**Three-finger robot gripper for mixed parts**

**Who needs it and why**
- Integrators and factories that handle small batches of mixed parts with one robot.
- Parts vary in shape and arrive a little off centre. The users won't teach a grip for each shape, and their robots have no force control.

**What it must do**
- Hold parts 20 to 160 mm across, round or flat-sided, and change between the two kinds by command within 1 s.
- Carry 5 kg at the fingertips, in any direction, at a friction of 0.6.
- Carry 10 kg when the fingers enclose the part.
- Adapt to the part's shape and position by itself, then hold it so that it repeats within 0.1 mm.
- Keep hold of the part at a robot stop. The stop cuts the electric supply and leaves the air valves as they are.

**Limits**
- Mass: 1.5 kg.
- Height over the mounting face: 400 mm at any point of the fingers' travel.
- Width: within a circle of 280 mm.
- Dry indoor factory air, light dust, no coolant.

**What it connects to**
- An adapter on the robot: three M5 screws, equally spaced on a 69 mm circle, and a 20 mm centring spigot.
- Air at 0.7 MPa from the robot's valve block.
- 12 V DC, up to 3 A, and one serial line.

**Volume and cost**
- 60 a year.
- A middle-priced product: cost matters, but not ahead of payload and reliability.

**Who makes it**
- A small precision engineering firm with CNC machining, grinding, presswork, welding and 3D printing. Its suppliers cast, mould, forge, cut sheet, wind springs, cut gears and treat surfaces. Catalogue parts are easy to get.

The designer's answer:

**What the brief asks in forces**

At a friction of 0.6, 5 kg needs 5 × 9.81 / 0.6 = 82 N of grip, summed over the fingers. Held sideways, the same part pushes the fingertips with 49 N. The grip must survive a loss of 12 V, and the hand must find the part's shape with no help from the robot.

**1. One air cylinder closes all three fingers**

The pads' ends lie 119 mm from the base joints, so each finger needs 82 / 3 × 0.119 = 3.3 N m. A small 12 V servo gives about 1 N m rated. Three larger geared motors would add mass and need current to hold. Air keeps its force when the supply is cut.

- A 32 mm bore gives 0.7 × 804 = 563 N. A stroke of 21.7 mm turns the levers by 58° (1.02 rad), so the mean grip at the pads' ends is 563 × 21.7 / 1.02 / 119 = 101 N.
- A 25 mm bore would give 62 N, which is too little.
- The rod pushes to close. Pulling loses the rod's area and leaves 87 N, with almost nothing for friction.

The cylinder is a bought slim type, 41 mm square, with 25 mm of stroke. Half a millimetre is left when the open fingers lie on their stops.

**2. A plate on a ball shares the thrust, and can be locked**

Three 20 mm cylinders on one air line would also adapt, but each would need its own rod lock. Instead, one plate tilts 10° each way on a spherical bearing and pushes a pair of drive links for each finger. A finger that meets the part stops, and the others go on.

With a finger upright, a sideways 49 N at its pad's end comes back to the plate as 49 × 119 / 22.4 × 46.5 mm = 12 N m; I estimate 11 to 14 over the range of grips. A second air line therefore locks the plate.

- The 36 mm lock piston gives 712 N, about 657 N after spring and seal.
- One rubbing face of 31 mm radius would bear 657 × 0.28 × 0.031 = 5.7 N m. Four nested spherical faces, with radii of 23.5, 26, 28 and 31 mm, bear 20 N m.
- Linings are phenolic against hard-anodised 7075. They must stay dry, so the plunger that levels the free plate is acetal and the piston's O-ring is coated with PTFE; neither needs grease.

**3. Two fingers swivel for flat-sided parts**

Three fixed radial fingers hold flat sides poorly. Two fingers turn 60° in opposite senses to face the third. One bus servo drives both through a pinion, three idlers and two swivel gears of module 1. The extra idler on one side reverses its finger.

- At 1 N m rated, the swivels share 1 × 20 / 23 = 0.87 N m. The opening air is regulated to 0.3 MPa, or 69 N a finger; it pulls 11.5 mm off the swivel axis, so the 6 mm rims under base and clevis bear 69 × 11.5 / 6 = 132 N, with a friction of about 132 × 0.15 × 6 mm × 2 = 0.24 N m a finger.
- The clevises of these two fingers turn in line with the swivel axes, so swivelling doesn't bend the fingers. The third clevis is clamped and keeps the plate from turning.
- The servo presses the bases against edges of the palm, to keep gear backlash out of the grip. The base that seats first is firm; the other may keep a little play from errors in the gears' timing.
- The pinion floats by 0.4 mm, so a flexing palm doesn't pull on the servo's shaft.

**4. Fingers that pinch first and wrap when blocked**

The lever and the first segment share the base pin. A back link runs from the lever to the middle segment, and tip links curl the fingertip with it. Two torsion springs hold the middle joint straight, so the finger swings as one. When the first pad touches, the lever goes on and curls the rest: 84° at the middle joint, 53° at the tip.

- Links are paired 2 mm plates of 7075. In the opposed layout the single finger takes half the thrust, 281 N. Each of its levers then bends with about 96 N × 10.5 mm at the drive hole, which is 34 MPa.
- Joints are 5 mm stainless pins in bronze bushes, most with flanges that also space the layers.
- Each fingertip is a separate piece on a tang, with an M3 thread for the user's own jaws.

**5. A frame with two posts and a working third leg**

Two 10 mm hollow shafts join flange and palm, and guide the lock housing on flanged bushes, so the cylinder rod sees little side force. A third post would stand where the servo must go. The servo's bracket on two hexagon standoffs is the third leg, shimmed to length. Posts, swivel axes and clevis pivots share one circle of 35 mm radius.

**6. Processes for 60 a year**

Casting or moulding tools wouldn't pay back at this volume.

- Flat links and covers: laser-cut, with fits drilled and reamed in a jig. This keeps them flat and of few thicknesses.
- Palm, lock housing, floating plate, clevises and finger bases: milled, with related bores in one set-up.
- Pins, bushes and the lock's piston, dish, linings, stem and cap: turned. Gears: turned and hobbed.
- Pads: cut from 1.5 mm rubber sheet and glued on.
- Bought: cylinder, flow controls, regulator, servo, spherical bearing, rod ends, guide bushes, standoffs and screws.

**7. Air and wires stay off the fingers**

Two tubes go to the cylinder's flow controls and one to the housing, which moves 24.5 mm, so that tube needs slack. Three cores run from a panel socket in the cylinder plate to the servo.

**Order of assembly**

1. Screw the cylinder to the flange and fit its flow controls. Add the cylinder plate with its standoffs on top of the cylinder, then screw the posts to the flange.
2. Slide the housing down the posts and screw it to the rod, with a copper sealing ring under the screw's head.
3. Stack piston with its dry O-ring, lower lining, dish, upper lining and stem; close with the cap and its bearing. Drop in the dry plunger and its spring, then fit the floating plate with its clevises.
4. Build the palm aside, with its gears timed in the radial layout. Hang the servo from it, and tighten the coupling with a 0.4 mm feeler under the pinion's washer.
5. Screw the palm to posts and standoffs.
6. Build each finger aside, then pin it to its base and its clevis.

For service, a finger comes off after its base pin and eye pin are drawn.

**Check against the brief**

- Parts 20 to 160 mm: met for round parts, missed for short flat-sided ones. The paired fingers' pads stand 48 mm apart, so a flat-sided part must be about 60 mm long to rest on both. Would you fit offset jaws by hand for shorter ones, and take them off again for small round parts? Open, the pads' heels leave 198 mm for round parts and 180 mm between opposed fingers. The full swing would carry the pads past the centre.
- Layout change in 1 s: met by calculation. The servo turns 52° at 270°/s, about 0.2 s plus run-up, after the fingers open in up to 24.5 / 90 = 0.3 s.
- 5 kg at the fingertips: missed. I estimate 92 N at the worst diameter before losses, against 82 N. That suits rest and gentle moves, with no factor of 2. A 50 mm bore must replace the 32, for 92 × (50 / 32)² = 225 N. Its body, about 64 mm square, is too wide for the 51 mm between the posts and would cover the mounting screws, so the posts must move outward and a separate plate must go on the adapter first; frame and links have to be worked out for it.
- 10 kg enclosed: not shown. The load of 98 N on lock, links and swivels must be worked out, then tested.
- Adapts by itself: met for round parts, as full tilt shifts a pad's end by 46.5 × sin 10° × 119 / 22.4 = 43 mm; missed for loose flat-sided ones. In the opposed layout the eyes lie 29 and 46.5 mm from the pivot, so a free plate pushes a loose part aside. Such a part must be pinched with the lock on. That takes 281 × 17.5 mm = 4.9 N m and, with a 14 N m payload, leaves only 1 N m of the lock. With the 50 mm bore, pinching takes 687 × 17.5 mm = 12 N m and twice the payload 28, so the lock must bear 40 N m; its piston, linings and stem have to grow, into the room that the wider posts give. Can your flat-sided parts slide while the locked fingers centre them?
- Repeats within 0.1 mm: to be tested. The joints and guides have up to 0.05 mm of play across their axes, and the finger bases 0.15 mm along theirs; the grip presses both to one side. A load across a finger may still tip it in its swivel bushes, by 0.04 × 140 / 8 = 0.7 mm at the pad's end; they then need a closer fit or a longer span.
- Holds at a stop: grip and lock stay under air. The unpowered servo holds the layout only by friction in its gears; to be tested. A third of the 49 N across a finger on a 160 mm part asks 16 × 45 mm × 23 / 20 = 0.8 N m of it; if it bears less, the drive needs a brake.
- 1.5 kg: missed. Frame 0.86, lock 0.26, floating plate 0.13, swivel bases 0.08 and fingers 0.375 make 1.70 kg. The larger cylinder, frame and lock will add to it; how heavy a hand can your robot carry?
- 400 mm height: met, 321 open and 353 at the top of the swing, which leaves 47 mm for the mounting plate and the larger cylinder and lock.
- 280 mm circle: met as drawn, 245 over the open fingertips; the wider frame may add 17 mm a side.
- Adapter, air, 12 V and serial line: met, with three 5.5 mm holes on 69 mm, a 20 mm bore and three cores. The opening line needs 0.3 MPa, so a regulator with a backflow valve comes in the box, to be fitted at the valve block; the servo takes 2.7 A at most.
- Dry air, light dust: to be tested. The finger joints have no covers, and grease in the lock would cut it from 20 to about 7 N m. The lock piston's O-ring therefore has a PTFE coat and is fitted dry.
- 60 a year: met, with no part-specific moulds or dies.
- Middle price: not costed. The many small machined pieces are the risk, and must be priced before release.
- Further weak spots: the torsion springs reach about 1130 MPa when fully curled, so their fatigue life must be worked out, and nothing reports the grip's position. Can your robot read switches in the cylinder's grooves?

The model below doesn't have the bigger cylinder and the stronger lock yet. We will hold its release until both are in and, with the dry O-ring, tested, because without them a part could fall.

design.py (build123d, millimetres) builds the pieces and their assembly, and ends with product, the parts list, where each made piece names the folder of its shop programs. Part 1 of 3:

FILE: design.py
"""Three-finger adaptive gripper. One air cylinder closes three linkage fingers through a floating plate that a second
air line locks; a servo turns two of the fingers from the radial to the opposed layout."""
import math
from collections import defaultdict

from build123d import *


# ---- Plan. The frame's pieces are drawn with x toward the servo; angles count from there.
SERVO_SIDE = 150
PITCH_R = 35  # posts, swivel axes and clevis pivots lie on one circle
POST_ANGLES = (120, -120)
FIXED_ANGLE, SWIVEL_ANGLES = 60, (180, -60)
FINGER_ANGLES = (FIXED_ANGLE, *SWIVEL_ANGLES)
SWIVEL = 60  # radial to opposed layout
CLEAR = {2: 2.4, 2.5: 2.9, 3: 3.4, 4: 4.5, 5: 5.5, 6: 6.6}  # clearance holes, ISO 273
THREAD_PITCH = {2: 0.4, 2.5: 0.45, 3: 0.5, 4: 0.7, 5: 0.8, 6: 1}
SINK = {2.5: 5.6, 5: 11.2, 6: 13.4}  # countersinks, ISO 10642
EDGE, RIM_EDGE = 0.3, 0.5  # lead-ins and broken edges
RUN, PRESS, BUSH_PRESS = 0.04, 0.02, 0.03  # play of running fits; interference of pins and of bushes
AIR = 7  # bar, to grip and to lock

# ---- Flange, cylinder, posts
FLANGE_D, FLANGE_T, MOUNT_CIRCLE = 85, 6, 69
PILOT_D = 20  # centres the hand on its adapter
HEAD_BORE_D, HEAD_BORE_DEPTH = 10.5, 3  # room for the cylinder's screws to shift
CYL_SIDE, CYL_LEN, CYL_HOLES, CYL_GROOVE, CYL_PORTS = 41, 60, 31, 10.5, (6, 54)
CYL_BORE, CYL_STROKE, CYL_THREAD, CYL_SEAT = 32, 25, 10, (9, 2)
SPARE = 0.5  # stroke that is left when the open fingers lie on their stops
ROD_D, ROD_FLATS, ROD_OUT, ROD_THREAD = 12, 10, 6, 12
CYL_PLATE_T, CYL_PLATE_W, CYL_PLATE_END, ROD_HOLE = 4, 43, 40, 16
POST_D, POST_LEN, POST_SEAT, POST_THREAD = 10, 208, 2, 12
POST_BORE = 4  # hollow shafting
STANDOFF_AF, STANDOFF_LEN, STANDOFF_AT = 6, 115, (34.5, 17)
SHIM = (3, 6, 1)  # DIN 988, stacked in steps of 0.1 until the standoffs just meet the servo plate
SOCKET_AT, SOCKET_THREAD, SOCKET_LEN = (34.5, 9.5), (7, 0.5), 12.5  # the servo's panel socket
PLUG_AT, PLUG_SIZE, PLUG_IN, PLUG_PITCH = (37.5, 7.5), (3.8, 9.5, 6.5), 5, 2.5  # the lead's plug in the servo
PORT_D, PORT_THREAD, FITTING_LEN = 5, 4, 14.5

# ---- Lock housing, from the rod's shoulder
HOUSING_D, HOUSING_H, FOOT_D, FOOT_H = 42, 48, 20, 2
EAR_LOW, EAR_STEP, EAR_TOP, EAR_D, EAR_NECK_D = 12, 20.5, 29.5, 22, 19
GUIDE_OD, GUIDE_LEN, GUIDE_FLANGE_T = 14, 15, 2
LOCK_PORT_Z, LOCK_PORT_THREAD, SPOT_D, SPOT_R = 7.5, 6.5, 12, 20
SEAT_D, SEAT_Z, FLOOR_Z, CHAMBER_D, BORE_D = 12, 3, 7.5, 28, 36
BORE_LEAD = (0.35, 1)  # the O-ring's lead-in, wide and deep; the ledge round it seats the cap
ROD_SEAL = (6.2, 10, 1)  # copper ring DIN 7603 under the rod's screw
PIVOT_Z, PIVOT_BORE, PIVOT_D, PIVOT_W, PIVOT_RING_W, PIVOT_BALL_D = 55, 10, 19, 9, 6, 16  # spherical plain bearing GE 10, ISO 12240-1
# The lock is a plate brake whose four rubbing faces are spheres about the pivot: cap, upper lining, dish, lower lining, piston.
BRAKE_R, LINING_D = (23.5, 26, 28, 31), (24, 25.5)  # radii of the faces; outside of the linings
PISTON_Z, PISTON_GROOVE_Z, PISTON_DISH_D, PISTON_RECESS, LOCK_LIFT = 11, 13.5, 34.6, (25, 5), 0.4
PISTON_RING, PISTON_GROOVE = (32, 2), (32.6, 2.65)  # O-ring, bore and cord; its groove, root and width
DISH_HOLE, SKIRT_BORE, SKIRT_TOP = 18, 33, 41
CAP_THREAD, CAP_SEAT_Z, CAP_PILOT, CAP_NOSE_D, CAP_THROAT_D, FINE_PITCH = 39, 42.5, 1.5, 32, 16.5, 1
TURRET_D, TURRET_TOP, TURRET_EDGE = 23, PIVOT_Z + 5, 1
SNAP_RING, SNAP_GAP, SNAP_GROOVE = (16.8, 19.8, 1), 5, (19.8, 1.1)
SPANNER_HOLES, SPANNER_D, SPANNER_DEPTH = 33, 2.5, 3
# Brake stem and its plunger, from the pivot's centre
STEM_D, STEM_BORE, STEM_LEN, STEM_COLLAR, STEM_ROOT_R, STEM_TAPER, STEM_THREAD = 8, 5, 30.3, (13, 2.5), 1, 20, 10
KEY_AF, KEY_CORNER, KEY_DEPTH = 8, 2.5, 1.5  # a square centres the stem in the plate, and holds it while its screw goes in
PLUNGER_D, PLUNGER_LEN, PLUNGER_NOSE_R, DIMPLE_D, DIMPLE_WALL, DRILL_POINT = 4.9, 10, 4, 16, 0.3, 118
LOCK_SPRING = dict(wire=0.8, outer=4.6, active_coils=18, free_length=31)  # 35 N as fitted, 47 N at full tilt

# ---- Floating plate and clevises
SLIT, TILT, TWIST = 4, 10, 3  # at full tilt the plate lies on the cone of the cap; the fixed finger lets it twist only as it tilts
HUB_H, ARM_T, ARM_W, ARM_BLEND = 13, 7, 15, 5
HOLLOW_D, HOLLOW_H, HOLLOW_R = 26, 10, 3  # room for the cap's turret; its round floor leads the lock's moment into the boss
CLEVIS_BUSH = (6, 8, 8, 12, 1)  # bore, outside, length, flange, flange thickness
CLEVIS_W, CLEVIS_H, CLEVIS_HEEL, CLEVIS_REACH, CLEVIS_BEVEL = 16, 13, 7, 11.5, 5
CLEVIS_SLOT, CLEVIS_SLOT_X, EYE_BORE, EYE_HEAD, EYE_KEY = 10, 4.5, 3, (6.5, 2), (2.5, 1.6)
EYE_SHOULDER_D, EYE_BUSH_D, EYE_RELIEF, HEAD_GAP = 5, 4.5, (2.2, 0.8), 0.2
EYE_BEVEL = 0.4  # on the shoulders beside the ball, so that the rod end tilts 20 degrees
CLEVIS_SHOULDER, CLEVIS_SEAT = 10, 1.9  # shoulder screw ISO 7379, let into the clevis
EYE_D, EYE_W, EYE_BALL_D, EYE_BALL_W, EYE_SHANK, EYE_NECK_D, EYE_AF = 12, 4.5, 7.94, 6, 21, 6.5, 7  # rod end M3, ISO 12240-4

# ---- Palm and swivel drive
PALM_T, PALM_D, LUG_W, LOBE_W, BLEND = 6, 48, 16, 15, 4
BRACKET_W, BRACKET_END, BRACKET_ROOT = 26, 72, 25
COVER_T, COVER_GAP, COVER_BACK, COVER_CORNER, POST_HEAD_HOLE, SPACER_R = 3, 5, 21, (-3, 24.5), 9, 26
MODULE, SWIVEL_TEETH, IDLER_TEETH, GEAR_T = 1, 20, 23, 3.8
THINNING = 0.05  # off each tooth; the hard coat gives half of it back, which leaves 0.05 of backlash in a mesh
SERVO_X, RISER_X = 47, 66
SWIVEL_BUSH = (6, 8, 3.8, 12, 1)  # two in one seat stay 0.4 apart
STOP_EDGE = (1.5, 6)  # where a lug's straight edge stops the finger base, beside the base's middle
SHAFT_D, SHAFT_FLAT, SHAFT_FLAT_LEN, SHAFT_IN = 6, 0.8, 9, 10
PINION_FLOAT = 0.4  # under the pinion's teeth and under its washer, so that the palm flexes without pulling on the servo's shaft
SWIVEL_SHOULDER, SWIVEL_STUD, SWIVEL_RELIEF, SWIVEL_HEAD = 20, 5.3, (3, 1.1), (8, 3)
AXLE_D, AXLE_COLLAR_D, AXLE_SPIGOT = 5, 8, 5
SERVO_SPAN, SERVO_W, SERVO_H, SERVO_TAIL = (34, 76), 27, 33, (6, 9)
SERVO_EAR_W, SERVO_EAR_T, SERVO_HOLES = 6, 5, [(x, y) for x in (48, 72.5) for y in (-14.5, 14.5)]
CASE_SCREWS, CASE_SCREW_HEAD = [(x, y) for x in (44, 72.5) for y in (-10.5, 10.5)], (4, 1.5)
HORN_D, HORN_H, HORN_CIRCLE, HORN_PILOT_D, HORN_PILOT_H, HORN_HOLE = 22, 5, 16, 6, 2, 24
COUPLING_H, SET_SCREW_Z = 13, 9
SERVO_PLATE_T, SERVO_PLATE_W, SERVO_PLATE_SPAN = 4, 41, (29, 75.5)
RISER_T, RISER_W, RISER_FOOT, RISER_THREAD = 8, 14, 6, 8

# ---- Finger base, from its swivel axis
BASE_W, BASE_LUG_W, SPINE_IN, SPINE_OUT, JAW_T, JAW_PLAY = 16, 10.9, 9, 18, 6, 0.15
BASE_PIN = (2, 24)  # base joint, out from the swivel axis and over the palm's underside
BASE_BOSS_R, BASE_SHOULDER = 5, 18.5
SWIVEL_THREAD, DRIVE_STEP, SET_SCREW_LEAD = 6.4, 6.5, 7

# ---- Finger linkage: x from the base joint along the first segment, y toward the gripping side
BASE_JOINT, MIDDLE_JOINT, TIP_JOINT = (0, 0), (45, 0), (68, -14)
NOSE_PIN, BACK_PIN, TIP_LINK_KNEE = (51.5, -6.5), (40.5, -20.5), (57.5, -8)
DRIVE_PIN, LEVER_PIN = (0, -22.5), (0, -33)
TIP_LEAN, TIP_LINK_ON_BLOCK = -7, (1, 13.5)
CLOSE, WRAP = 21.7, 19  # strokes at which the bare fingertips meet in the radial layout, and at which a finger can curl fully
SWING, CURL, TIP_CURL = 66, 84, 53  # ranges of lever and base joint, of the middle joint and of the tip joint
PLATE_T, PLATE_GAP, MIDDLE_T, CORE_W = 2, 1, 3, 13
BAR_W, LEVER_W, DRIVE_W, BOSS_R, WAIST_R = 7, 10, 9, 4.75, 22.5
DRIVE_LEN, DRIVE_TAIL, BLOCK_H, BLOCK_DOWEL = 53.5, 6, 10, (-2.3, -2.9)
BLOCK_THREAD, BLOCK_HEAD_D, BLOCK_HEAD_DEPTH = 7, 6, 3.2
PIN_D, PIN_PLAY, PIN_THREAD = 5, 0.1, 6
BUSH_OD, BUSH_FLANGE_D, BUSH_FLANGE_T, STUD_HEAD_D, STUD_HEAD_T = 6.5, 8.5, 0.95, 7.5, 0.8
SLEEVE_BORE, SLEEVE_D, SLEEVE_EDGE, ARBOR_D = 5.1, 7, 0.2, 8
WASHER_D, WASHER_T, DOWEL_D = 9, 0.8, 2
CORE_START, CORE_END, CORE_BACK, CORE_HEEL, CORE_SCREWS = 7.5, 39.5, -7, 9, (19, 30.5)
CORE_DOWEL_D, CORE_THREAD, DRAW = 4, 5.5, 0.2  # a clamped pin ends so far under each face
PAD_THREAD, DOWEL_DEPTH = 6, 4.5
PAD_END, PAD_T, PAD_SCREWS, PAD_DOWEL, RUBBER_T, PAD_WINDOWS = 40, 3, (14.5, 35), 25, 1.5, (6, 3)
WIRE_D, COIL_TURNS, COIL_PITCH, COIL_LEGS, LEG_ANGLE, PRELOAD = 0.6, 5, 0.65, (6, 12), 15, 70  # each 10 N mm straight; 23 N mm and 1130 MPa fully curled
# Tip block and fingertip, from the tip joint
TIP_BLOCK_X, TIP_BLOCK_Y, TIP_BLOCK_R = (-5, 15.5), (-5.5, 19.5), 5.4
TIP_SLOT, TIP_SLOT_FLOORS, TIP_SLOT_STEP = 3.2, (6, -0.5), 10
TANG_LEN, TANG_Y, TANG_W, TANG_CORNER, TANG_HEAD_D, TANG_HEAD_Y = 6.5, (5, 12), 12.5, 2.3, 5, 1
TANG_POCKET_DEPTH, SLOT_CORNER, TANG_SCREW_X = 7, 2.1, 12
TIP_W, TIP_END_W, TIP_NARROWS, TIP_END = 13, 10, 40, 48
SHANK_Y, TIP_STEP, TIP_HEEL, TIP_FACE, TIP_BACK, TIP_CORNER = (3.5, 13.5), 31.5, 24, 25, (15.5, 20), 1.6
TIP_HOLE, TIP_HOLE_D, TIP_TAP_X, TIP_THREAD = (43.5, 22), 2.5, 29, 5


def polar(r, angle, about=(0, 0)):
    return (about[0] + r * math.cos(math.radians(angle)), about[1] + r * math.sin(math.radians(angle)))


def heading(a, b):
    return math.degrees(math.atan2(b[1] - a[1], b[0] - a[0]))


def meet(a, ra, b, rb, side):
    """Where two circles cross, left (1) or right (-1) of the line from a to b."""
    d = math.dist(a, b)
    return polar(ra, heading(a, b) + side * math.degrees(math.acos((ra**2 + d**2 - rb**2) / (2 * ra * d))), a)


# ---- Heights over the mounting face
CYL_TOP = FLANGE_T + CYL_LEN
CYL_PLATE_TOP = CYL_TOP + CYL_PLATE_T
HOUSING_Z = CYL_TOP + ROD_OUT
CENTRE_Z = HOUSING_Z + PIVOT_Z
FLOAT_Z = HOUSING_Z + HOUSING_H + SLIT
CLEVIS_Z = FLOAT_Z + ARM_T + CLEVIS_BUSH[4]
SERVO_PLATE_Z = CYL_PLATE_TOP + SHIM[2] + STANDOFF_LEN
PLUG_Z = SERVO_PLATE_Z - SERVO_H + PLUG_IN - PLUG_SIZE[2]
PALM_Z = FLANGE_T + POST_LEN - 2 * POST_SEAT
GEAR_Z = PALM_Z + PALM_T + SWIVEL_BUSH[4]
COVER_Z = PALM_Z + PALM_T + COVER_GAP
RISER_H = PALM_Z - SERVO_PLATE_Z - SERVO_PLATE_T
JAW_TOP = -SWIVEL_BUSH[4] - JAW_PLAY
JAW_LOW = JAW_TOP - JAW_T
SWIVEL_SEAT = JAW_LOW + SWIVEL_SHOULDER - 0.2  # the pin seats on its shoulder, and its head stays off the jaw
BASE_ROOF = GEAR_Z + GEAR_T - PALM_Z
COUPLING_Z = SERVO_PLATE_Z + HORN_H
SHAFT_SPAN = (COUPLING_Z + COUPLING_H - SHAFT_IN - GEAR_Z, COVER_Z + COVER_T + PINION_FLOAT - GEAR_Z)
HUB_PIVOT = CENTRE_Z - FLOAT_Z
HUB_BOSS = HUB_PIVOT + PIVOT_W / 2
STEM_TOP = PIVOT_W / 2 + KEY_DEPTH - EDGE  # the screw clamps the bearing, not the stem's end
GEAR_FLAT = DRIVE_STEP - RUN / 2
STEP_Z = GEAR_Z - PALM_Z + JAW_PLAY
GRIP_STROKE = CYL_STROKE - SPARE

# ---- The lock when it is off, from the rod's shoulder: piston, linings and dish have dropped by the lift
SLACK_Z, CENTRE_SCREW = PIVOT_Z - LOCK_LIFT, 12
DIMPLE_Z = SLACK_Z - math.sqrt(BRAKE_R[3] ** 2 - DIMPLE_D**2 / 4) - DIMPLE_WALL
DIMPLE_APEX = DIMPLE_Z - DIMPLE_D / 2 / math.tan(math.radians(DRILL_POINT / 2))
PLUNGER_Z = DIMPLE_APEX + PLUNGER_NOSE_R / math.sin(math.radians(DRILL_POINT / 2)) - PLUNGER_NOSE_R
LOCK_SPRING_LEN = HOUSING_H + SLIT + HUB_H - CENTRE_SCREW - PLUNGER_Z - PLUNGER_LEN

# ---- Layers of a finger: inner face of each plate, from the finger's middle
BACK_LAYER = MIDDLE_T / 2 + PLATE_GAP
FIRST_LAYER = CORE_W / 2
LEVER_LAYER = FIRST_LAYER + PLATE_T + PLATE_GAP
DRIVE_LAYER = LEVER_LAYER + PLATE_T + PLATE_GAP
FINGER_W = CORE_W + 2 * PLATE_T
PIN_LEN = {name: 2 * (layer + PLATE_T + PIN_PLAY) for name, layer in (("Long pin", LEVER_LAYER), ("Middle pin", FIRST_LAYER), ("Short pin", BACK_LAYER))}
PIN_LEN["Tip pin"] = CORE_DOWEL_LEN = FINGER_W - 2 * DRAW
ARBOR_LEN = FIRST_LAYER - PLATE_GAP - MIDDLE_T / 2
STUD_LEN = 2 * PLATE_T + PLATE_GAP + PIN_PLAY
SLEEVE_LEN = LEVER_LAYER - BACK_LAYER - PLATE_T - PIN_PLAY
PIN_SIZE = PIN_D - 0.01
PIN_PRESS, PIN_RUN = PIN_SIZE - PRESS, PIN_SIZE + RUN  # reamers 4.97 and 5.03; a pin without a shoulder is pushed by hand into 5.00

# ---- The open pose, in a finger's plane: radius and height
ROOT = (PITCH_R + BASE_PIN[0], PALM_Z + BASE_PIN[1])
EYE = (PITCH_R + CLEVIS_REACH, CLEVIS_Z + CLEVIS_H / 2)
CRANK = meet(ROOT, -DRIVE_PIN[1], EYE, DRIVE_LEN + BLOCK_H / 2 + EYE_SHANK, 1)
OPEN = heading(ROOT, CRANK) + 90  # the first segment, over level
BASE_STOP = BASE_PIN[1] + CORE_HEEL * math.sin(math.radians(OPEN)) - BAR_W / 2 * math.cos(math.radians(OPEN))  # all three heels lie on it, which levels the plate
TIP_LINK_PIN = polar(math.hypot(*TIP_LINK_ON_BLOCK), heading((0, 0), TIP_LINK_ON_BLOCK) + TIP_LEAN, TIP_JOINT)
COIL_R = MIDDLE_JOINT[0] - PAD_END - WIRE_D / 2
LEG_START = polar(COIL_R, 180 + LEG_ANGLE, MIDDLE_JOINT)
SPRING_PEG = polar((DOWEL_D + WIRE_D) / 2, 180 + LEG_ANGLE, polar(COIL_LEGS[1] - 1.5, 270 + LEG_ANGLE, LEG_START))

# ---- Gear train: pinion, idlers 3 and 2, one swivel gear; from idler 2 over idler 1, the other, which so turns against it
POSTS = [polar(PITCH_R, a) for a in POST_ANGLES]
SWIVELS = [polar(PITCH_R, a) for a in SWIVEL_ANGLES]
IDLER_GAP, SWIVEL_GAP = MODULE * IDLER_TEETH, MODULE * (IDLER_TEETH + SWIVEL_TEETH) / 2
PINION = (SERVO_X, 0)
IDLER_3 = (SERVO_X - IDLER_GAP, 0)
IDLER_2 = meet(IDLER_3, IDLER_GAP, SWIVELS[1], SWIVEL_GAP, -1)
IDLER_1 = meet(IDLER_2, IDLER_GAP, SWIVELS[0], SWIVEL_GAP, -1)
IDLERS = [IDLER_1, IDLER_2, IDLER_3]
SPACERS = [polar(SPACER_R, a) for a in POST_ANGLES]
CYL_SCREWS = [(x * CYL_HOLES / 2, y * CYL_HOLES / 2) for x in (-1, 1) for y in (-1, 1)]
MOUNT_HOLES = [polar(MOUNT_CIRCLE / 2, a) for a in FINGER_ANGLES]
STANDOFFS = [(STANDOFF_AT[0], s * STANDOFF_AT[1]) for s in (1, -1)]
RISER_SCREWS = [(RISER_X, s * STANDOFF_AT[1]) for s in (1, -1)]
HORN_SCREWS = [polar(HORN_CIRCLE / 2, a) for a in range(45, 360, 90)]


def mesh(a, teeth_a, tooth_a, b, teeth_b):
    """The angle of a tooth of gear b, if gear a has one at tooth_a."""
    line = heading(a, b)
    return (line + 180 + 180 / teeth_b - (tooth_a - line) * teeth_a / teeth_b) % (360 / teeth_b)


def timing(offset):
    """Tooth angles of idlers 1 to 3, pinion and second swivel gear, if the first has a tooth that far from its flat."""
    first = mesh(SWIVELS[0], SWIVEL_TEETH, SWIVEL_ANGLES[0] + offset, IDLER_1, IDLER_TEETH)
    second = mesh(IDLER_1, IDLER_TEETH, first, IDLER_2, IDLER_TEETH)
    third = mesh(IDLER_2, IDLER_TEETH, second, IDLER_3, IDLER_TEETH)
    return first, second, third, mesh(IDLER_3, IDLER_TEETH, third, PINION, IDLER_TEETH), mesh(IDLER_2, IDLER_TEETH, second, SWIVELS[1], SWIVEL_TEETH)


TOOTH_OFFSET = (timing(0)[4] - SWIVEL_ANGLES[1]) % (360 / SWIVEL_TEETH) / 2  # lets both swivel gears be one piece
LOW, HIGH = (Align.CENTER, Align.CENTER, Align.MIN), (Align.CENTER, Align.CENTER, Align.MAX)


# ======== Sketches and features that many pieces share
def bars(points, width, bosses=()):
    """Round-ended bars from point to point, with bosses (centre, radius)."""
    with BuildSketch(mode=Mode.PRIVATE) as sketch:
        for a, b in zip(points, points[1:]):
            with Locations(((a[0] + b[0]) / 2, (a[1] + b[1]) / 2)):
                SlotCenterToCenter(math.dist(a, b), width, rotation=heading(a, b))
        for centre, radius in bosses:
            with Locations(centre):
                Circle(radius)
    return sketch.sketch


def outline(*points):
    with BuildSketch(mode=Mode.PRIVATE) as sketch:
        with BuildLine():
            Polyline(*points, close=True)
        make_face()
    return sketch.sketch


def rectangle(x, y):
    return outline((x[0], y[0]), (x[1], y[0]), (x[1], y[1]), (x[0], y[1]))


def blended(sketch, radius):
    """The sketch with every inside corner rounded."""
    return Face(sketch.face().outer_wire().offset_2d(radius).offset_2d(-radius))


def holes(points, d, z=None, depth=None, up=False):
    """Holes along z: through, or from the face at z down (or up) to a depth."""
    with Locations(*[(x, y, z or 0) for x, y in points]):
        Cylinder(d / 2, depth or 500, align=(LOW if up else HIGH) if depth else Align.CENTER, mode=Mode.SUBTRACT)


def tap_depths(size, thread):
    """Depth of the tap and of the drill, for that length of full thread."""
    return thread, thread + 2 * THREAD_PITCH[size]


def bored(at, way, d, depth, point=False):
    """One hole from a point along a direction; a blind one may end in the drill's point."""
    with Locations(Plane(at, z_dir=way)):
        Cylinder(d / 2, depth, align=LOW, mode=Mode.SUBTRACT)
        if point:
            with Locations((0, 0, depth)):
                Cone(d / 2, 0, d / 2 / math.tan(math.radians(59)), align=LOW, mode=Mode.SUBTRACT)


def tapped(at, way, size, thread):
    bored(at, way, size - THREAD_PITCH[size], tap_depths(size, thread)[1], point=True)
    bored(at, way, size, thread)


def lead_in(at, way, d, size=EDGE):
    with Locations(Plane(at, z_dir=way)):
        Cone(d / 2 + size, d / 2, size, align=LOW, mode=Mode.SUBTRACT)


def seats(points, d, z0, z1):
    """Holes through a plate, with a lead-in at each face."""
    holes(points, d)
    for x, y in points:
        lead_in((x, y, z0), (0, 0, 1), d)
        lead_in((x, y, z1), (0, 0, -1), d)


def turned(*points):
    """Revolves a half section (radius, z) about z. Three values are a point that an arc passes through."""
    with BuildSketch(Plane.XZ, mode=Mode.PRIVATE) as sketch:
        with BuildLine():
            for before, a, b in zip(points[-1:] + points, points, points[1:] + points[:1]):
                if len(a) == 3:
                    ThreePointArc(before, a[:2], b)
                elif len(b) == 2:
                    Line(a, b)
        make_face()
    revolve(sketch.sketch, Axis.Z)


def sleeve(bore, d, z0, z1, edge=EDGE):
    turned((bore / 2, z0), (d / 2 - edge, z0), (d / 2, z0 + edge), (d / 2, z1 - edge), (d / 2 - edge, z1), (bore / 2, z1))


def groove(r, z, size):
    return [(r, z), (size[0] / 2, z), (size[0] / 2, z + size[1]), (r, z + size[1])]


def hexagon(af, z, height, mode=Mode.ADD):
    with BuildSketch(Plane.XY.offset(z), mode=Mode.PRIVATE) as sketch:
        RegularPolygon(af / 2, 6, major_radius=False)
    extrude(sketch.sketch, height, mode=mode)


def gear(teeth):
    """Involute teeth of 20 degrees, one of them on +x."""
    pitch_r = MODULE * teeth / 2
    base_r, tip_r, root_r = pitch_r * math.cos(math.radians(20)), pitch_r + MODULE, pitch_r - 1.25 * MODULE

    def involute(r):
        a = math.acos(min(base_r / r, 1))
        return math.tan(a) - a

    def flank(r, tooth, side):
        half = (math.pi * MODULE / 2 - THINNING) / (2 * pitch_r) + involute(pitch_r) - involute(r)
        return polar(r, 360 * tooth / teeth + side * math.degrees(half))

    with BuildSketch(mode=Mode.PRIVATE) as sketch:
        edges = []
        for k in range(teeth):
            for side in (-1, 1):
                edges += [Edge.make_line(flank(root_r, k, side), flank(base_r, k, side)), Edge.make_three_point_arc(*(flank(r, k, side) for r in (base_r, pitch_r, tip_r)))]
            edges += [Edge.make_line(flank(tip_r, k, -1), flank(tip_r, k, 1)), Edge.make_line(flank(root_r, k, 1), flank(root_r, k + 1, -1))]
        add(Face(Wire(edges)))
    return sketch.sketch


# ======== Frame
def make_flange():
    with BuildPart() as flange:
        sleeve(PILOT_D, FLANGE_D, 0, FLANGE_T, RIM_EDGE)
        lead_in((0, 0, 0), (0, 0, 1), PILOT_D, RIM_EDGE)
        holes(MOUNT_HOLES + CYL_SCREWS + POSTS, CLEAR[5])
        holes(POSTS, POST_D, FLANGE_T, POST_SEAT)
        holes(CYL_SCREWS, HEAD_BORE_D, 0, HEAD_BORE_DEPTH, up=True)
        for x, y in POSTS:
            lead_in((x, y, 0), (0, 0, 1), CLEAR[5], (SINK[5] - CLEAR[5]) / 2)
            lead_in((x, y, FLANGE_T), (0, 0, -1), POST_D)
    return flange.part


def make_cylinder_plate():
    with BuildPart() as plate:
        extrude(rectangle((-CYL_PLATE_W / 2, CYL_PLATE_END), (-CYL_PLATE_W / 2, CYL_PLATE_W / 2)), CYL_PLATE_T)
        fillet(plate.edges().filter_by(Axis.Z), 1)
        holes([(0, 0)], ROD_HOLE)
        holes(CYL_SCREWS, CLEAR[5])
        holes(STANDOFFS, CLEAR[3])
        holes([SOCKET_AT], SOCKET_THREAD[0])
    return plate.part


def make_guide_post():
    with BuildPart() as post:
        sleeve(POST_BORE, POST_D - 0.01, 0, POST_LEN)  # ground shaft, g6
        tapped((0, 0, 0), (0, 0, 1), 5, POST_THREAD)
        tapped((0, 0, POST_LEN), (0, 0, -1), 5, POST_THREAD)
    return post.part


def swivel_lug(sense):
    """Its two straight edges stop the finger base in the radial and in the opposed layout"""
    def at_opposed(y):
        return polar(math.hypot(SPINE_IN, y), SWIVEL + heading((0, 0), (SPINE_IN, y)))

    (near, far), side = STOP_EDGE, LUG_W / 2
    corners = [(-PITCH_R, -side), (SPINE_IN + far - side, -side), (SPINE_IN, -far), (SPINE_IN, -near), at_opposed(near), at_opposed(far), (-side, side), (-PITCH_R, side)]
    return outline(*[(PITCH_R + x, sense * y) for x, y in corners[::sense]])


def make_palm():
    with BuildPart() as palm:
        with BuildSketch(mode=Mode.PRIVATE) as plan:
            Circle(PALM_D / 2)
            for angle, sense in zip(SWIVEL_ANGLES, (1, -1)):
                add(swivel_lug(sense), rotation=angle)
            for point in POSTS:
                add(bars([(0, 0), point], LOBE_W))
            add(rectangle((0, PITCH_R + SPINE_IN - RUN), (-LUG_W / 2, LUG_W / 2)), rotation=FIXED_ANGLE)  # its square end keeps the fixed finger from turning
            add(rectangle((0, BRACKET_END), (-BRACKET_W / 2, BRACKET_W / 2)))
        extrude(blended(plan.sketch, BLEND), PALM_T)
        seats([polar(PITCH_R, a) for a in FINGER_ANGLES] + [PINION], SWIVEL_BUSH[1], 0, PALM_T)
        seats(IDLERS, AXLE_D, 0, PALM_T)
        holes(POSTS, CLEAR[5])
        holes(POSTS, POST_D, 0, POST_SEAT, up=True)
        holes(SPACERS, 4)
        holes([(RISER_X, 0)], CLEAR[4])
        for x, y in POSTS:
            lead_in((x, y, 0), (0, 0, 1), POST_D)
    return palm.part


def make_palm_cover():
    with BuildPart() as cover:
        with BuildSketch(mode=Mode.PRIVATE) as plan:
            half = [(BRACKET_END, BRACKET_W / 2), (BRACKET_ROOT, BRACKET_W / 2), COVER_CORNER, (-COVER_BACK + LOBE_W / 2, COVER_CORNER[1]), (-COVER_BACK, COVER_CORNER[1])]
            add(outline(*half, *[(x, -y) for x, y in reversed(half)]))
            for point in POSTS:
                add(bars([(0, 0), point], LOBE_W))
        extrude(blended(plan.sketch, BLEND), COVER_T)
        holes(POSTS, POST_HEAD_HOLE)
        holes(IDLERS, CLEAR[3])
        holes(SPACERS + [(RISER_X, 0)], CLEAR[4])
        holes([PINION], CLEAR[6])
    return cover.part


def make_servo_plate():
    with BuildPart() as plate:
        extrude(rectangle(SERVO_PLATE_SPAN, (-SERVO_PLATE_W / 2, SERVO_PLATE_W / 2)), SERVO_PLATE_T)
        fillet(plate.edges().filter_by(Axis.Z), 1)
        holes([PINION], HORN_HOLE)
        holes(SERVO_HOLES, CLEAR[2])
        holes(STANDOFFS, CLEAR[3])
        holes(RISER_SCREWS, 3)
    return plate.part


def make_riser():
    """Carries the palm's bracket on the servo plate; y is up."""
    with BuildPart() as riser:
        half = [(SERVO_PLATE_W / 2, 0), (SERVO_PLATE_W / 2, RISER_FOOT), (RISER_W / 2, RISER_FOOT), (RISER_W / 2, RISER_H)]
        extrude(blended(outline(*half, *[(-x, y) for x, y in reversed(half)]), BLEND), RISER_T / 2, both=True)
        for _, x in RISER_SCREWS:
            bored((x, 0, 0), (0, 1, 0), CLEAR[3], RISER_FOOT)
        tapped((0, RISER_H, 0), (0, -1, 0), 4, RISER_THREAD)
    return riser.part


# ======== Floating unit and its lock
def make_lock_housing(mouth=CAP_THREAD):
    with BuildPart() as housing:
        Cylinder(FOOT_D / 2, FOOT_H, align=LOW)  # clears the cylinder plate's screws
        with Locations((0, 0, FOOT_H)):
            Cylinder(HOUSING_D / 2, HOUSING_H - FOOT_H, align=LOW)
        for width, z0, z1 in ((EAR_NECK_D, EAR_LOW, EAR_STEP), (EAR_D, EAR_STEP, EAR_TOP)):
            with BuildSketch(mode=Mode.PRIVATE) as plan:
                Circle(HOUSING_D / 2)
                for point in POSTS:
                    add(bars([(0, 0), point], width))
            extrude(Pos(0, 0, z0) * blended(plan.sketch, ARM_BLEND - 0.5), z1 - z0)
        holes(POSTS, GUIDE_OD)
        for d, z in ((mouth, CAP_SEAT_Z + CAP_PILOT), (CAP_THREAD - FINE_PITCH, CAP_SEAT_Z), (BORE_D, PISTON_Z), (CHAMBER_D, FLOOR_Z), (SEAT_D, SEAT_Z)):
            holes([(0, 0)], d, z, HOUSING_H, up=True)
        holes([(0, 0)], CLEAR[6])
        for x, y in POSTS:
            lead_in((x, y, EAR_TOP), (0, 0, -1), GUIDE_OD)
        with Locations((0, 0, CAP_SEAT_Z)):
            Cone(BORE_D / 2, BORE_D / 2 + BORE_LEAD[0], BORE_LEAD[1], align=HIGH, mode=Mode.SUBTRACT)
        lead_in((0, 0, FLOOR_Z), (0, 0, -1), SEAT_D, RIM_EDGE)
        bored((SPOT_R, 0, LOCK_PORT_Z), (1, 0, 0), SPOT_D, 2)
        tapped((SPOT_R, 0, LOCK_PORT_Z), (-1, 0, 0), PORT_D, LOCK_PORT_THREAD)
    return housing.part


def on_sphere(radius, r, centre=SLACK_Z):
    return r, centre - math.sqrt(radius**2 - r**2)


def rubbing_face(radius, r0, r1, centre=SLACK_Z):
    """The arc of one of the lock's spheres, from one distance off the axis to another."""
    return on_sphere(radius, r0, centre), (*on_sphere(radius, (r0 + r1) / 2, centre), 0), on_sphere(radius, r1, centre)


def make_lock_piston():
    """Air lifts it against the lower lining; the plunger in its dimple pushes it back"""
    r, (recess, depth), dish = BORE_D / 2 - RUN, PISTON_RECESS, rubbing_face(BRAKE_R[3], PISTON_DISH_D / 2, DIMPLE_D / 2)
    top = dish[0][1]
    with BuildPart() as piston:
        turned((0, PISTON_Z + depth), (recess / 2, PISTON_Z + depth), (recess / 2, PISTON_Z), (r - EDGE, PISTON_Z), (r, PISTON_Z + EDGE), *groove(r, PISTON_GROOVE_Z, PISTON_GROOVE),
               (r, top - EDGE), (r - EDGE, top), *dish, (DIMPLE_D / 2, DIMPLE_Z), (0, DIMPLE_APEX))
    return piston.part


def lining(inner, outer, d):
    """A shell that slides on the stem and swings with it"""
    with BuildPart() as shell:
        turned(*rubbing_face(outer, STEM_D / 2, d / 2), *rubbing_face(inner, d / 2, STEM_D / 2))
    return shell.part


def make_upper_lining():
    return lining(*BRAKE_R[:2], LINING_D[0])


def make_lower_lining():
    return lining(*BRAKE_R[2:], LINING_D[1])


def make_brake_dish():
    """Lies between the linings, and its skirt slides in the housing's bore"""
    r = (BORE_D - RUN) / 2
    dome = rubbing_face(BRAKE_R[2], DISH_HOLE / 2, r - EDGE)
    with BuildPart() as dish:
        turned(*dome, (r, dome[-1][1] + 2 * EDGE), (r, SKIRT_TOP - EDGE), (r - EDGE, SKIRT_TOP), (SKIRT_BORE / 2, SKIRT_TOP), *rubbing_face(BRAKE_R[1], SKIRT_BORE / 2, DISH_HOLE / 2))
    return dish.part


def on_stop_cone(r):
    """Where the floating plate's underside lies at full tilt."""
    return r, PIVOT_Z - HUB_PIVOT / math.cos(math.radians(TILT)) - r * math.tan(math.radians(TILT))


def make_pivot_cap():
    """Its nose takes the lock's force, its turret carries the pivot bearing, and its cone stops the plate"""
    r, pilot, turret, seat, low = CAP_THREAD / 2, (CAP_THREAD - FINE_PITCH - RUN) / 2, TURRET_D / 2, PIVOT_D / 2, PIVOT_Z - PIVOT_RING_W / 2
    with BuildPart() as cap:
        turned(*rubbing_face(BRAKE_R[0], CAP_THROAT_D / 2, CAP_NOSE_D / 2, PIVOT_Z), (CAP_NOSE_D / 2, CAP_SEAT_Z), (pilot - EDGE, CAP_SEAT_Z), (pilot, CAP_SEAT_Z + EDGE),
               (pilot, CAP_SEAT_Z + CAP_PILOT), (r, CAP_SEAT_Z + CAP_PILOT + r - pilot), (r, HOUSING_H), on_stop_cone(pilot), on_stop_cone(turret),
               (turret, TURRET_TOP - TURRET_EDGE), (turret - TURRET_EDGE, TURRET_TOP), (seat + EDGE, TURRET_TOP), (seat, TURRET_TOP - EDGE),
               *reversed(groove(seat, low + PIVOT_RING_W, SNAP_GROOVE)), (seat, low), (CAP_THROAT_D / 2, low))
        for s in (1, -1):
            bored((s * SPANNER_HOLES / 2, 0, HOUSING_H + SLIT), (0, 0, -1), SPANNER_D, SLIT + SPANNER_DEPTH, point=True)  # for a pin spanner
    return cap.part


def stem_key(play=0):
    with BuildSketch(mode=Mode.PRIVATE) as sketch:
        RectangleRounded(KEY_AF - play, KEY_AF - play, KEY_CORNER)
    return sketch.sketch


def make_brake_stem(blank=False):
    """Hangs from the floating plate through the pivot bearing, and swings the linings"""
    spigot, r, (collar, collar_t), under, neck = (PIVOT_BORE - RUN / 2) / 2, (STEM_D - RUN) / 2, STEM_COLLAR, -PIVOT_W / 2, STEM_TOP - KEY_DEPTH
    with BuildPart() as stem:
        turned((0, -STEM_LEN), (r - EDGE, -STEM_LEN), (r, EDGE - STEM_LEN), (r, -STEM_TAPER), (spigot, under - collar_t), (collar / 2, under - collar_t), (collar / 2, under),
               (spigot, under), (spigot, neck - EDGE), (spigot - EDGE, neck), (0, neck))
        fillet(stem.edges().filter_by(GeomType.CIRCLE).filter_by_position(Axis.Z, under - collar_t - EDGE, under - EDGE).sort_by(SortBy.RADIUS)[0], STEM_ROOT_R)  # the shank's root
        if blank:
            sleeve(0, 2 * (spigot - EDGE), neck - 1, STEM_TOP, 0.05)
        else:
            extrude(Pos(0, 0, neck) * stem_key(RUN), KEY_DEPTH)
            holes([(0, 0)], 6, STEM_TOP, STEM_THREAD)
        holes([(0, 0)], STEM_BORE)
    return stem.part


def make_plunger():
    """Slides in the stem and rides in the piston's dimple: it sets the free plate level, and frees the lock"""
    r = PLUNGER_D / 2
    with BuildPart() as plunger:
        turned(*rubbing_face(PLUNGER_NOSE_R, 0, r, PLUNGER_NOSE_R), (r, PLUNGER_LEN - EDGE), (r - EDGE, PLUNGER_LEN), (0, PLUNGER_LEN))
    return plunger.part


def make_lock_spring():
    with BuildPart() as spring:
        Cylinder(LOCK_SPRING["outer"] / 2, LOCK_SPRING_LEN, align=LOW)
        holes([(0, 0)], LOCK_SPRING["outer"] - 2 * LOCK_SPRING["wire"])
    return spring.part


def make_floating_plate():
    fixed, *swivels = arms = [polar(PITCH_R, a) for a in FINGER_ANGLES]
    with BuildPart() as plate:
        with BuildSketch(mode=Mode.PRIVATE) as plan:
            Circle(HOUSING_D / 2)
            for point in arms:
                add(bars([(0, 0), point], ARM_W))
        extrude(blended(plan.sketch, ARM_BLEND), ARM_T)
        Cylinder(HOUSING_D / 2, HUB_H, align=LOW)
        with BuildSketch(Plane.XZ) as hollow:
            add(rectangle((STEM_COLLAR[0] / 2, HOLLOW_D / 2), (0, HOLLOW_H)))
            fillet(hollow.vertices().group_by(Axis.Y)[-1], HOLLOW_R)
        revolve(axis=Axis.Z, mode=Mode.SUBTRACT)
        holes([(0, 0)], HOLLOW_D - 2 * HOLLOW_R, 0, HUB_BOSS, up=True)  # the boss that is left bears on the pivot's inner ring
        extrude(Pos(0, 0, HUB_BOSS) * stem_key(), KEY_DEPTH, mode=Mode.SUBTRACT)
        holes([(0, 0)], CLEAR[6])
        lead_in((0, 0, HUB_H), (0, 0, -1), CLEAR[6], (SINK[6] - CLEAR[6]) / 2)
        holes([fixed], CLEAR[5])
        holes(swivels, CLEVIS_BUSH[1])
        for x, y in swivels:
            lead_in((x, y, ARM_T), (0, 0, -1), CLEVIS_BUSH[1], RIM_EDGE)
    return plate.part


def make_clevis():
    """Turns on the floating plate about y."""
    eye = (CLEVIS_REACH, CLEVIS_H / 2)
    with BuildPart() as clevis:
        with BuildSketch():
            add(outline((-CLEVIS_HEEL, 0), (CLEVIS_REACH, 0), (CLEVIS_REACH, CLEVIS_H), (CLEVIS_BEVEL - CLEVIS_HEEL, CLEVIS_H), (-CLEVIS_HEEL, CLEVIS_H - CLEVIS_BEVEL)))
            with Locations(eye):
                Circle(CLEVIS_H / 2)
        extrude(amount=CLEVIS_W / 2, both=True)
        extrude(rectangle((CLEVIS_SLOT_X, CLEVIS_REACH + CLEVIS_H), (0, CLEVIS_H)), CLEVIS_SLOT / 2, both=True, mode=Mode.SUBTRACT)
        holes([eye], EYE_BUSH_D)
        holes([eye], EYE_SHOULDER_D, 0, CLEVIS_W)
        lead_in((*eye, -CLEVIS_W / 2), (0, 0, 1), EYE_SHOULDER_D)
        bored((0, 0, 0), (0, 1, 0), CLEVIS_BUSH[0], CLEVIS_SEAT)
        bored((0, 0, 0), (0, 1, 0), 5, CLEVIS_H)
    return clevis.part


def make_eye_bush():
    """Pressed through the clevis into its far cheek, up to a collar that is no wider than the flat of the rod end's ball; z = 0 is the clevis's middle"""
    collar, r = (EYE_SHOULDER_D - RUN) / 2, (EYE_BUSH_D + PRESS) / 2
    with BuildPart() as bush:
        turned((EYE_BORE / 2, EYE_BALL_W / 2), (collar - EYE_BEVEL, EYE_BALL_W / 2), (collar, EYE_BALL_W / 2 + EYE_BEVEL), (collar, CLEVIS_SLOT / 2), (r, CLEVIS_SLOT / 2),
               (r, CLEVIS_W / 2 - EDGE), (r - EDGE, CLEVIS_W / 2), (EYE_BORE / 2, CLEVIS_W / 2))
    return bush.part


def make_eye_pin():
    """Its plain shank carries the rod end's ball, and its shoulder clamps it against the eye bush; the head stays off the cheek."""
    (head_d, head_h), (key, key_depth) = EYE_HEAD, EYE_KEY
    shoulder, r, under, relief = (EYE_SHOULDER_D - RUN / 2) / 2, (EYE_BORE - RUN / 2) / 2, -CLEVIS_W / 2 - HEAD_GAP, EYE_BALL_W / 2 - HEAD_GAP
    with BuildPart() as pin:
        turned((0, under - head_h), (head_d / 2 - RIM_EDGE, under - head_h), (head_d / 2, under - head_h + RIM_EDGE), (head_d / 2, under), (shoulder, under),
               (shoulder, -EYE_BALL_W / 2 - EYE_BEVEL), (shoulder - EYE_BEVEL, -EYE_BALL_W / 2), (r, -EYE_BALL_W / 2), *groove(r, relief, EYE_RELIEF),
               (r, CLEVIS_W / 2 - EDGE), (r - EDGE, CLEVIS_W / 2), (0, CLEVIS_W / 2))
        hexagon(key, under - head_h, key_depth, Mode.SUBTRACT)
        bored((0, 0, under - head_h), (0, 0, 1), key, key_depth + RIM_EDGE, point=True)
    return pin.part


# ======== Swivel drive
def make_idler_gear():
    with BuildPart() as idler:
        extrude(gear(IDLER_TEETH), GEAR_T)
        holes([(0, 0)], BUSH_OD)
        lead_in((0, 0, GEAR_T), (0, 0, -1), BUSH_OD)
    return idler.part


def make_swivel_gear():
    """Its flat lies on a step in the finger base and turns it."""
    with BuildPart() as wheel:
        extrude(gear(SWIVEL_TEETH), GEAR_T)
        extrude(Rot(0, 0, -TOOTH_OFFSET) * rectangle((GEAR_FLAT, SPINE_OUT), (-BASE_W, BASE_W)), GEAR_T, mode=Mode.SUBTRACT)
        holes([(0, 0)], SHAFT_D)
    return wheel.part


def make_pinion_shaft():
    low, high = SHAFT_SPAN
    with BuildPart() as pinion:
        sleeve(0, SHAFT_D - RUN, low, high)
        extrude(Pos(0, 0, PINION_FLOAT) * gear(IDLER_TEETH), GEAR_T - PINION_FLOAT)
        with Locations((SHAFT_D - SHAFT_FLAT, 0, low)):
            Box(SHAFT_D, SHAFT_D, SHAFT_FLAT_LEN, align=LOW, mode=Mode.SUBTRACT)  # flat for the set screw
        tapped((0, 0, high), (0, 0, -1), 3, PIN_THREAD)
    return pinion.part


def make_idler_axle():
    r, collar = PIN_SIZE / 2, SWIVEL_BUSH[4]
    with BuildPart() as axle:
        turned((1.5, -AXLE_SPIGOT), (r - EDGE, -AXLE_SPIGOT), (r, EDGE - AXLE_SPIGOT), (r, 0), (AXLE_COLLAR_D / 2, 0), (AXLE_COLLAR_D / 2, collar), (r, collar),
               (r, COVER_GAP - EDGE), (r - EDGE, COVER_GAP), (1.5, COVER_GAP))
    return axle.part


def make_swivel_bush():
    bore, d, *others = SWIVEL_BUSH
    return flanged_bush(bore, d + BUSH_PRESS, *others, rim=EDGE)


def make_coupling():
    with BuildPart() as coupling:
        sleeve(SHAFT_D, HORN_D, 0, COUPLING_H)
        lead_in((0, 0, COUPLING_H), (0, 0, -1), SHAFT_D)
        holes(HORN_SCREWS, CLEAR[2])
        bored((0, 0, SET_SCREW_Z), (1, 0, 0), 4, HORN_D)
    return coupling.part


def make_base_spacer():
    """Stands in for the gear under the fixed finger"""
    with BuildPart() as spacer:
        sleeve(SHAFT_D, SWIVEL_BUSH[3], 0, GEAR_T)
    return spacer.part


def make_swivel_pin():
    """Screwed into the finger base with thread lock, it turns with it in the palm's bushes; z = 0 is its shoulder"""
    r = (SHAFT_D - RUN) / 2
    with BuildPart() as pin:
        turned((0, -SWIVEL_SHOULDER), (r, -SWIVEL_SHOULDER), (r, -0.1), (r - 0.1, 0), *groove(2, 0, SWIVEL_RELIEF)[1:], (2, SWIVEL_STUD - EDGE), (2 - EDGE, SWIVEL_STUD), (0, SWIVEL_STUD))
        hexagon(SWIVEL_HEAD[0], -SWIVEL_SHOULDER, -SWIVEL_HEAD[1])
    return pin.part


# ======== Finger
def make_finger_base():
    """A C that grips the palm's lug; z = 0 is the palm's underside."""
    x, z = BASE_PIN
    with BuildPart() as base:
        with BuildSketch(Plane.XY.offset(JAW_LOW)):
            Circle(BASE_W / 2)
            add(rectangle((0, SPINE_OUT), (-BASE_W / 2, BASE_W / 2)))
        extrude(amount=BASE_SHOULDER - JAW_LOW)
        with BuildSketch(mode=Mode.PRIVATE) as lug:
            add(rectangle((x, SPINE_OUT), (BASE_SHOULDER, BASE_STOP)))  # its top stops the finger when open
            add(rectangle((x - BASE_BOSS_R, x), (BASE_SHOULDER, z)))
            with Locations(BASE_PIN):
                Circle(BASE_BOSS_R)
        extrude(Plane.XZ * blended(lug.sketch, BLEND - 0.5), BASE_LUG_W / 2, both=True)
        extrude(Plane.XZ * rectangle((-BASE_W, SPINE_IN), (JAW_TOP, STEP_Z)), BASE_W, both=True, mode=Mode.SUBTRACT)
        extrude(Plane.XZ * rectangle((-BASE_W, DRIVE_STEP), (STEP_Z, BASE_ROOF)), BASE_W, both=True, mode=Mode.SUBTRACT)
        bored((x, -BASE_W, z), (0, 1, 0), PIN_RUN, 2 * BASE_W)
        for s in (1, -1):
            lead_in((x, s * BASE_LUG_W / 2, z), (0, -s, 0), PIN_RUN)
        bored((SPINE_OUT, 0, z), (-1, 0, 0), CLEAR[3], SET_SCREW_LEAD, point=True)  # a set screw holds the pin, so that the finger comes off
        bored((SPINE_OUT, 0, z), (-1, 0, 0), 3, SPINE_OUT - x)
        holes([(0, 0)], SHAFT_D, JAW_LOW, SWIVEL_SEAT - JAW_LOW, up=True)
        lead_in((0, 0, JAW_LOW), (0, 0, 1), SHAFT_D)
        tapped((0, 0, SWIVEL_SEAT), (0, 0, 1), 4, SWIVEL_THREAD)
    return base.part


def make_first_plate():
    with BuildPart() as plate:
        with BuildSketch():
            add(bars([BASE_JOINT, MIDDLE_JOINT], BAR_W, [(BASE_JOINT, BOSS_R)]))
            add(bars([MIDDLE_JOINT, NOSE_PIN], 2 * BOSS_R))
        extrude(amount=PLATE_T)
        seats([BASE_JOINT, MIDDLE_JOINT], BUSH_OD, 0, PLATE_T)
        holes([NOSE_PIN], PIN_PRESS)
        holes([(x, 0) for x in CORE_SCREWS], CORE_DOWEL_D)
    return plate.part


def make_core():
    """Joins the first segment's plates. Its heel meets the base, and its far end stops the middle segment when straight."""
    slant = heading(MIDDLE_JOINT, BACK_PIN)
    edge = polar(BOSS_R, slant - 90, MIDDLE_JOINT)
    rise = math.tan(math.radians(slant))
    heel, drop = (CORE_HEEL, -BAR_W / 2), math.tan(math.radians(OPEN))
    with BuildPart() as core:
        extrude(outline((CORE_START, BAR_W / 2), (CORE_START, heel[1] + (CORE_HEEL - CORE_START) * drop), (CORE_HEEL + (heel[1] - CORE_BACK) / drop, CORE_BACK),
                        (edge[0] + (CORE_BACK - edge[1]) / rise, CORE_BACK), (CORE_END, edge[1] + (CORE_END - edge[0]) * rise), (CORE_END, BAR_W / 2)), CORE_W / 2, both=True)
        seats([(x, 0) for x in CORE_SCREWS], CORE_DOWEL_D, -CORE_W / 2, CORE_W / 2)
        for x in PAD_SCREWS:
            tapped((x, BAR_W / 2, 0), (0, -1, 0), 2.5, PAD_THREAD)
        bored((PAD_DOWEL, BAR_W / 2, 0), (0, -1, 0), DOWEL_D - PRESS, DOWEL_DEPTH, point=True)
    return core.part


def make_core_dowel():
    """Lines up both first plates with the core, and takes the force of the core's stops"""
    with BuildPart() as part:
        sleeve(0, CORE_DOWEL_D - 0.01, -CORE_DOWEL_LEN / 2, CORE_DOWEL_LEN / 2)
        for s in (1, -1):
            tapped((0, 0, s * CORE_DOWEL_LEN / 2), (0, 0, -s), 2.5, CORE_THREAD)
    return part.part


def make_pad_plate():
    with BuildPart() as plate:
        extrude(rectangle((CORE_START, PAD_END), (-FINGER_W / 2, FINGER_W / 2)), PAD_T)
        holes([(x, 0) for x in PAD_SCREWS], CLEAR[2.5])
        holes([(PAD_DOWEL, 0)], DOWEL_D)
        for x in PAD_SCREWS:
            lead_in((x, 0, PAD_T), (0, 0, -1), CLEAR[2.5], (SINK[2.5] - CLEAR[2.5]) / 2)
    return plate.part

def make_first_pad():
    with BuildPart() as pad:
        extrude(rectangle((CORE_START, PAD_END - RIM_EDGE), (-FINGER_W / 2, FINGER_W / 2)), RUBBER_T)
        holes([(x, 0) for x in PAD_SCREWS], PAD_WINDOWS[0])
        holes([(PAD_DOWEL, 0)], PAD_WINDOWS[1])
    return pad.part


def make_middle_segment():
    waist = meet(MIDDLE_JOINT, WAIST_R + BOSS_R, TIP_JOINT, WAIST_R + BOSS_R, 1)
    with BuildPart() as middle:
        with BuildSketch():
            add(bars([MIDDLE_JOINT, BACK_PIN, TIP_JOINT], 2 * BOSS_R))
            add(outline(MIDDLE_JOINT, BACK_PIN, TIP_JOINT, waist))
            with Locations(waist):
                Circle(WAIST_R, mode=Mode.SUBTRACT)
        extrude(amount=MIDDLE_T / 2, both=True)
        for at, d in ((MIDDLE_JOINT, PIN_PRESS), (BACK_PIN, PIN_D), (TIP_JOINT, BUSH_OD)):
            seats([at], d, -MIDDLE_T / 2, MIDDLE_T / 2)
        holes([SPRING_PEG], DOWEL_D - PRESS)
    return middle.part


def link(points, width, boss):
    """A flat link with a bush at each end."""
    with BuildPart() as part:
        extrude(bars(points, width, [(points[0], boss), (points[-1], boss)]), PLATE_T)
        seats([points[0], points[-1]], BUSH_OD, 0, PLATE_T)
    return part.part


def make_back_link():
    return link([LEVER_PIN, BACK_PIN], BAR_W, BOSS_R)


def make_tip_link():
    return link([NOSE_PIN, TIP_LINK_KNEE, TIP_LINK_PIN], BAR_W - 0.5, BOSS_R)


def make_lever():
    with BuildPart() as lever:
        extrude(bars([BASE_JOINT, LEVER_PIN], LEVER_W), PLATE_T)
        seats([BASE_JOINT], BUSH_OD, 0, PLATE_T)
        holes([DRIVE_PIN], PIN_PRESS)
        holes([LEVER_PIN], PIN_D)
    return lever.part


def make_drive_link():
    """From the cross block's screw up y to the lever."""
    with BuildPart() as part:
        with BuildSketch():
            add(rectangle((-DRIVE_W / 2, DRIVE_W / 2), (-DRIVE_TAIL, DRIVE_LEN)))
            with Locations((0, DRIVE_LEN)):
                Circle(BOSS_R)
        extrude(amount=PLATE_T)
        seats([(0, DRIVE_LEN)], BUSH_OD, 0, PLATE_T)
        holes([(0, 0)], CLEAR[3])
        holes([BLOCK_DOWEL], DOWEL_D)
    return part.part


def make_cross_block():
    with BuildPart() as block:
        Box(DRIVE_W, BLOCK_H, 2 * DRIVE_LAYER)
        bored((0, BLOCK_H / 2, 0), (0, -1, 0), CLEAR[3], BLOCK_H)
        bored((0, BLOCK_H / 2, 0), (0, -1, 0), BLOCK_HEAD_D, BLOCK_HEAD_DEPTH)
        for s in (1, -1):
            tapped((0, 0, s * DRIVE_LAYER), (0, 0, -s), 3, BLOCK_THREAD)
            bored((*BLOCK_DOWEL, s * DRIVE_LAYER), (0, 0, -s), DOWEL_D - PRESS, DOWEL_DEPTH, point=True)
    return block.part


def make_tip_block():
    (rear, front), (back, face) = TIP_BLOCK_X, TIP_BLOCK_Y
    with BuildPart() as block:
        extrude(rectangle(TIP_BLOCK_X, TIP_BLOCK_Y), FINGER_W / 2, both=True)
        fillet(block.edges().filter_by(Axis.Z).group_by(Axis.X)[0], TIP_BLOCK_R)
        with BuildSketch(Plane.YZ.offset(TIP_SLOT_FLOORS[0])):
            add(bars([(back - TIP_SLOT, 0), (TIP_SLOT_STEP - TIP_SLOT / 2, 0)], TIP_SLOT))
        extrude(amount=rear - TIP_SLOT_FLOORS[0], mode=Mode.SUBTRACT)
        extrude(rectangle((rear, TIP_SLOT_FLOORS[1]), TIP_BLOCK_Y), TIP_SLOT / 2, both=True, mode=Mode.SUBTRACT)
        with BuildSketch(Plane.YZ.offset(front)):
            with Locations((sum(TANG_Y) / 2, 0)):
                RectangleRounded(TANG_Y[1] - TANG_Y[0], TANG_W, SLOT_CORNER)
        extrude(amount=-TANG_POCKET_DEPTH, mode=Mode.SUBTRACT)
        chamfer(block.faces().sort_by(Axis.X)[-1].inner_wires()[0].edges(), EDGE)
        mouth = TIP_SLOT / 2 + EDGE
        extrude(Plane.XZ * outline((rear, -mouth), (rear + mouth, 0), (rear, mouth)), 2 * face, both=True, mode=Mode.SUBTRACT)  # lead-in of the slot
        seats([(0, 0), TIP_LINK_ON_BLOCK], PIN_D, -FINGER_W / 2, FINGER_W / 2)
        bored((TANG_SCREW_X, back, 0), (0, 1, 0), CLEAR[2.5], TANG_Y[0] - back)
        bored((TANG_SCREW_X, back, 0), (0, 1, 0), TANG_HEAD_D, TANG_HEAD_Y - back)
    return block.part


def tip_plan():
    half = [(TIP_HEEL, TIP_W / 2), (TIP_NARROWS, TIP_W / 2), (TIP_NARROWS + (TIP_W - TIP_END_W) / 2, TIP_END_W / 2), (TIP_END, TIP_END_W / 2)]
    return outline(*half, *[(x, -y) for x, y in reversed(half)])


def make_fingertip():
    root = TIP_BLOCK_X[1]
    with BuildPart() as tip:
        side = outline((root, SHANK_Y[0]), (TIP_STEP, SHANK_Y[0]), (TIP_STEP, TIP_BACK[0]), (TIP_END, TIP_BACK[1]), (TIP_END, TIP_FACE), (TIP_HEEL, TIP_FACE), (TIP_HEEL, SHANK_Y[1]), (root, SHANK_Y[1]))
        extrude(blended(side, TIP_CORNER), TIP_W / 2, both=True)
        with BuildSketch(Plane.XZ):
            add(tip_plan())
            add(rectangle((root, TIP_HEEL), (-TIP_W / 2, TIP_W / 2)))
        extrude(amount=-TIP_FACE, mode=Mode.INTERSECT)
        with BuildSketch(Plane.YZ.offset(root)):
            with Locations((sum(TANG_Y) / 2 - RUN, 0)):
                RectangleRounded(TANG_Y[1] - TANG_Y[0] - 2 * RUN, TANG_W - 2 * RUN, TANG_CORNER)
        extrude(amount=-TANG_LEN)
        chamfer(tip.faces().sort_by(Axis.X)[0].edges(), EDGE)
        holes([TIP_HOLE], TIP_HOLE_D)
        bored((TANG_SCREW_X, TANG_Y[0], 0), (0, 1, 0), 2.5, TANG_Y[1] - TANG_Y[0])
        tapped((TIP_TAP_X, TIP_FACE, 0), (0, -1, 0), 3, TIP_THREAD)  # for screwed-on jaws
    return tip.part


def make_tip_pad():
    with BuildPart() as pad:
        extrude(tip_plan(), RUBBER_T)
        holes([(TIP_TAP_X, 0)], PAD_WINDOWS[1])
    return pad.part


def pin(length, collar=False):
    with BuildPart() as part:
        sleeve(0, PIN_SIZE, -length / 2, length / 2)
        if collar:
            with Locations((0, 0, MIDDLE_T / 2)):
                Cylinder(ARBOR_D / 2, ARBOR_LEN, align=LOW)
        if length < 2 * PIN_THREAD:
            holes([(0, 0)], 3)
        else:
            for s in (1, -1):
                tapped((0, 0, s * length / 2), (0, 0, -s), 3, PIN_THREAD)
    return part.part


def make_long_pin():
    return pin(PIN_LEN["Long pin"])


def make_middle_pin():
    """Pressed into the middle segment up to its collar, which is the arbor of one spring"""
    return pin(PIN_LEN["Middle pin"], collar=True)


def make_tip_pin():
    return pin(PIN_LEN["Tip pin"])


def make_short_pin():
    return pin(PIN_LEN["Short pin"])


def make_pivot_stud():
    r = PIN_SIZE / 2
    with BuildPart() as stud:
        turned((1.5, -STUD_HEAD_T), (STUD_HEAD_D / 2, -STUD_HEAD_T), (STUD_HEAD_D / 2, 0), (r, 0), (r, STUD_LEN - EDGE), (r - EDGE, STUD_LEN), (1.5, STUD_LEN))
    return stud.part
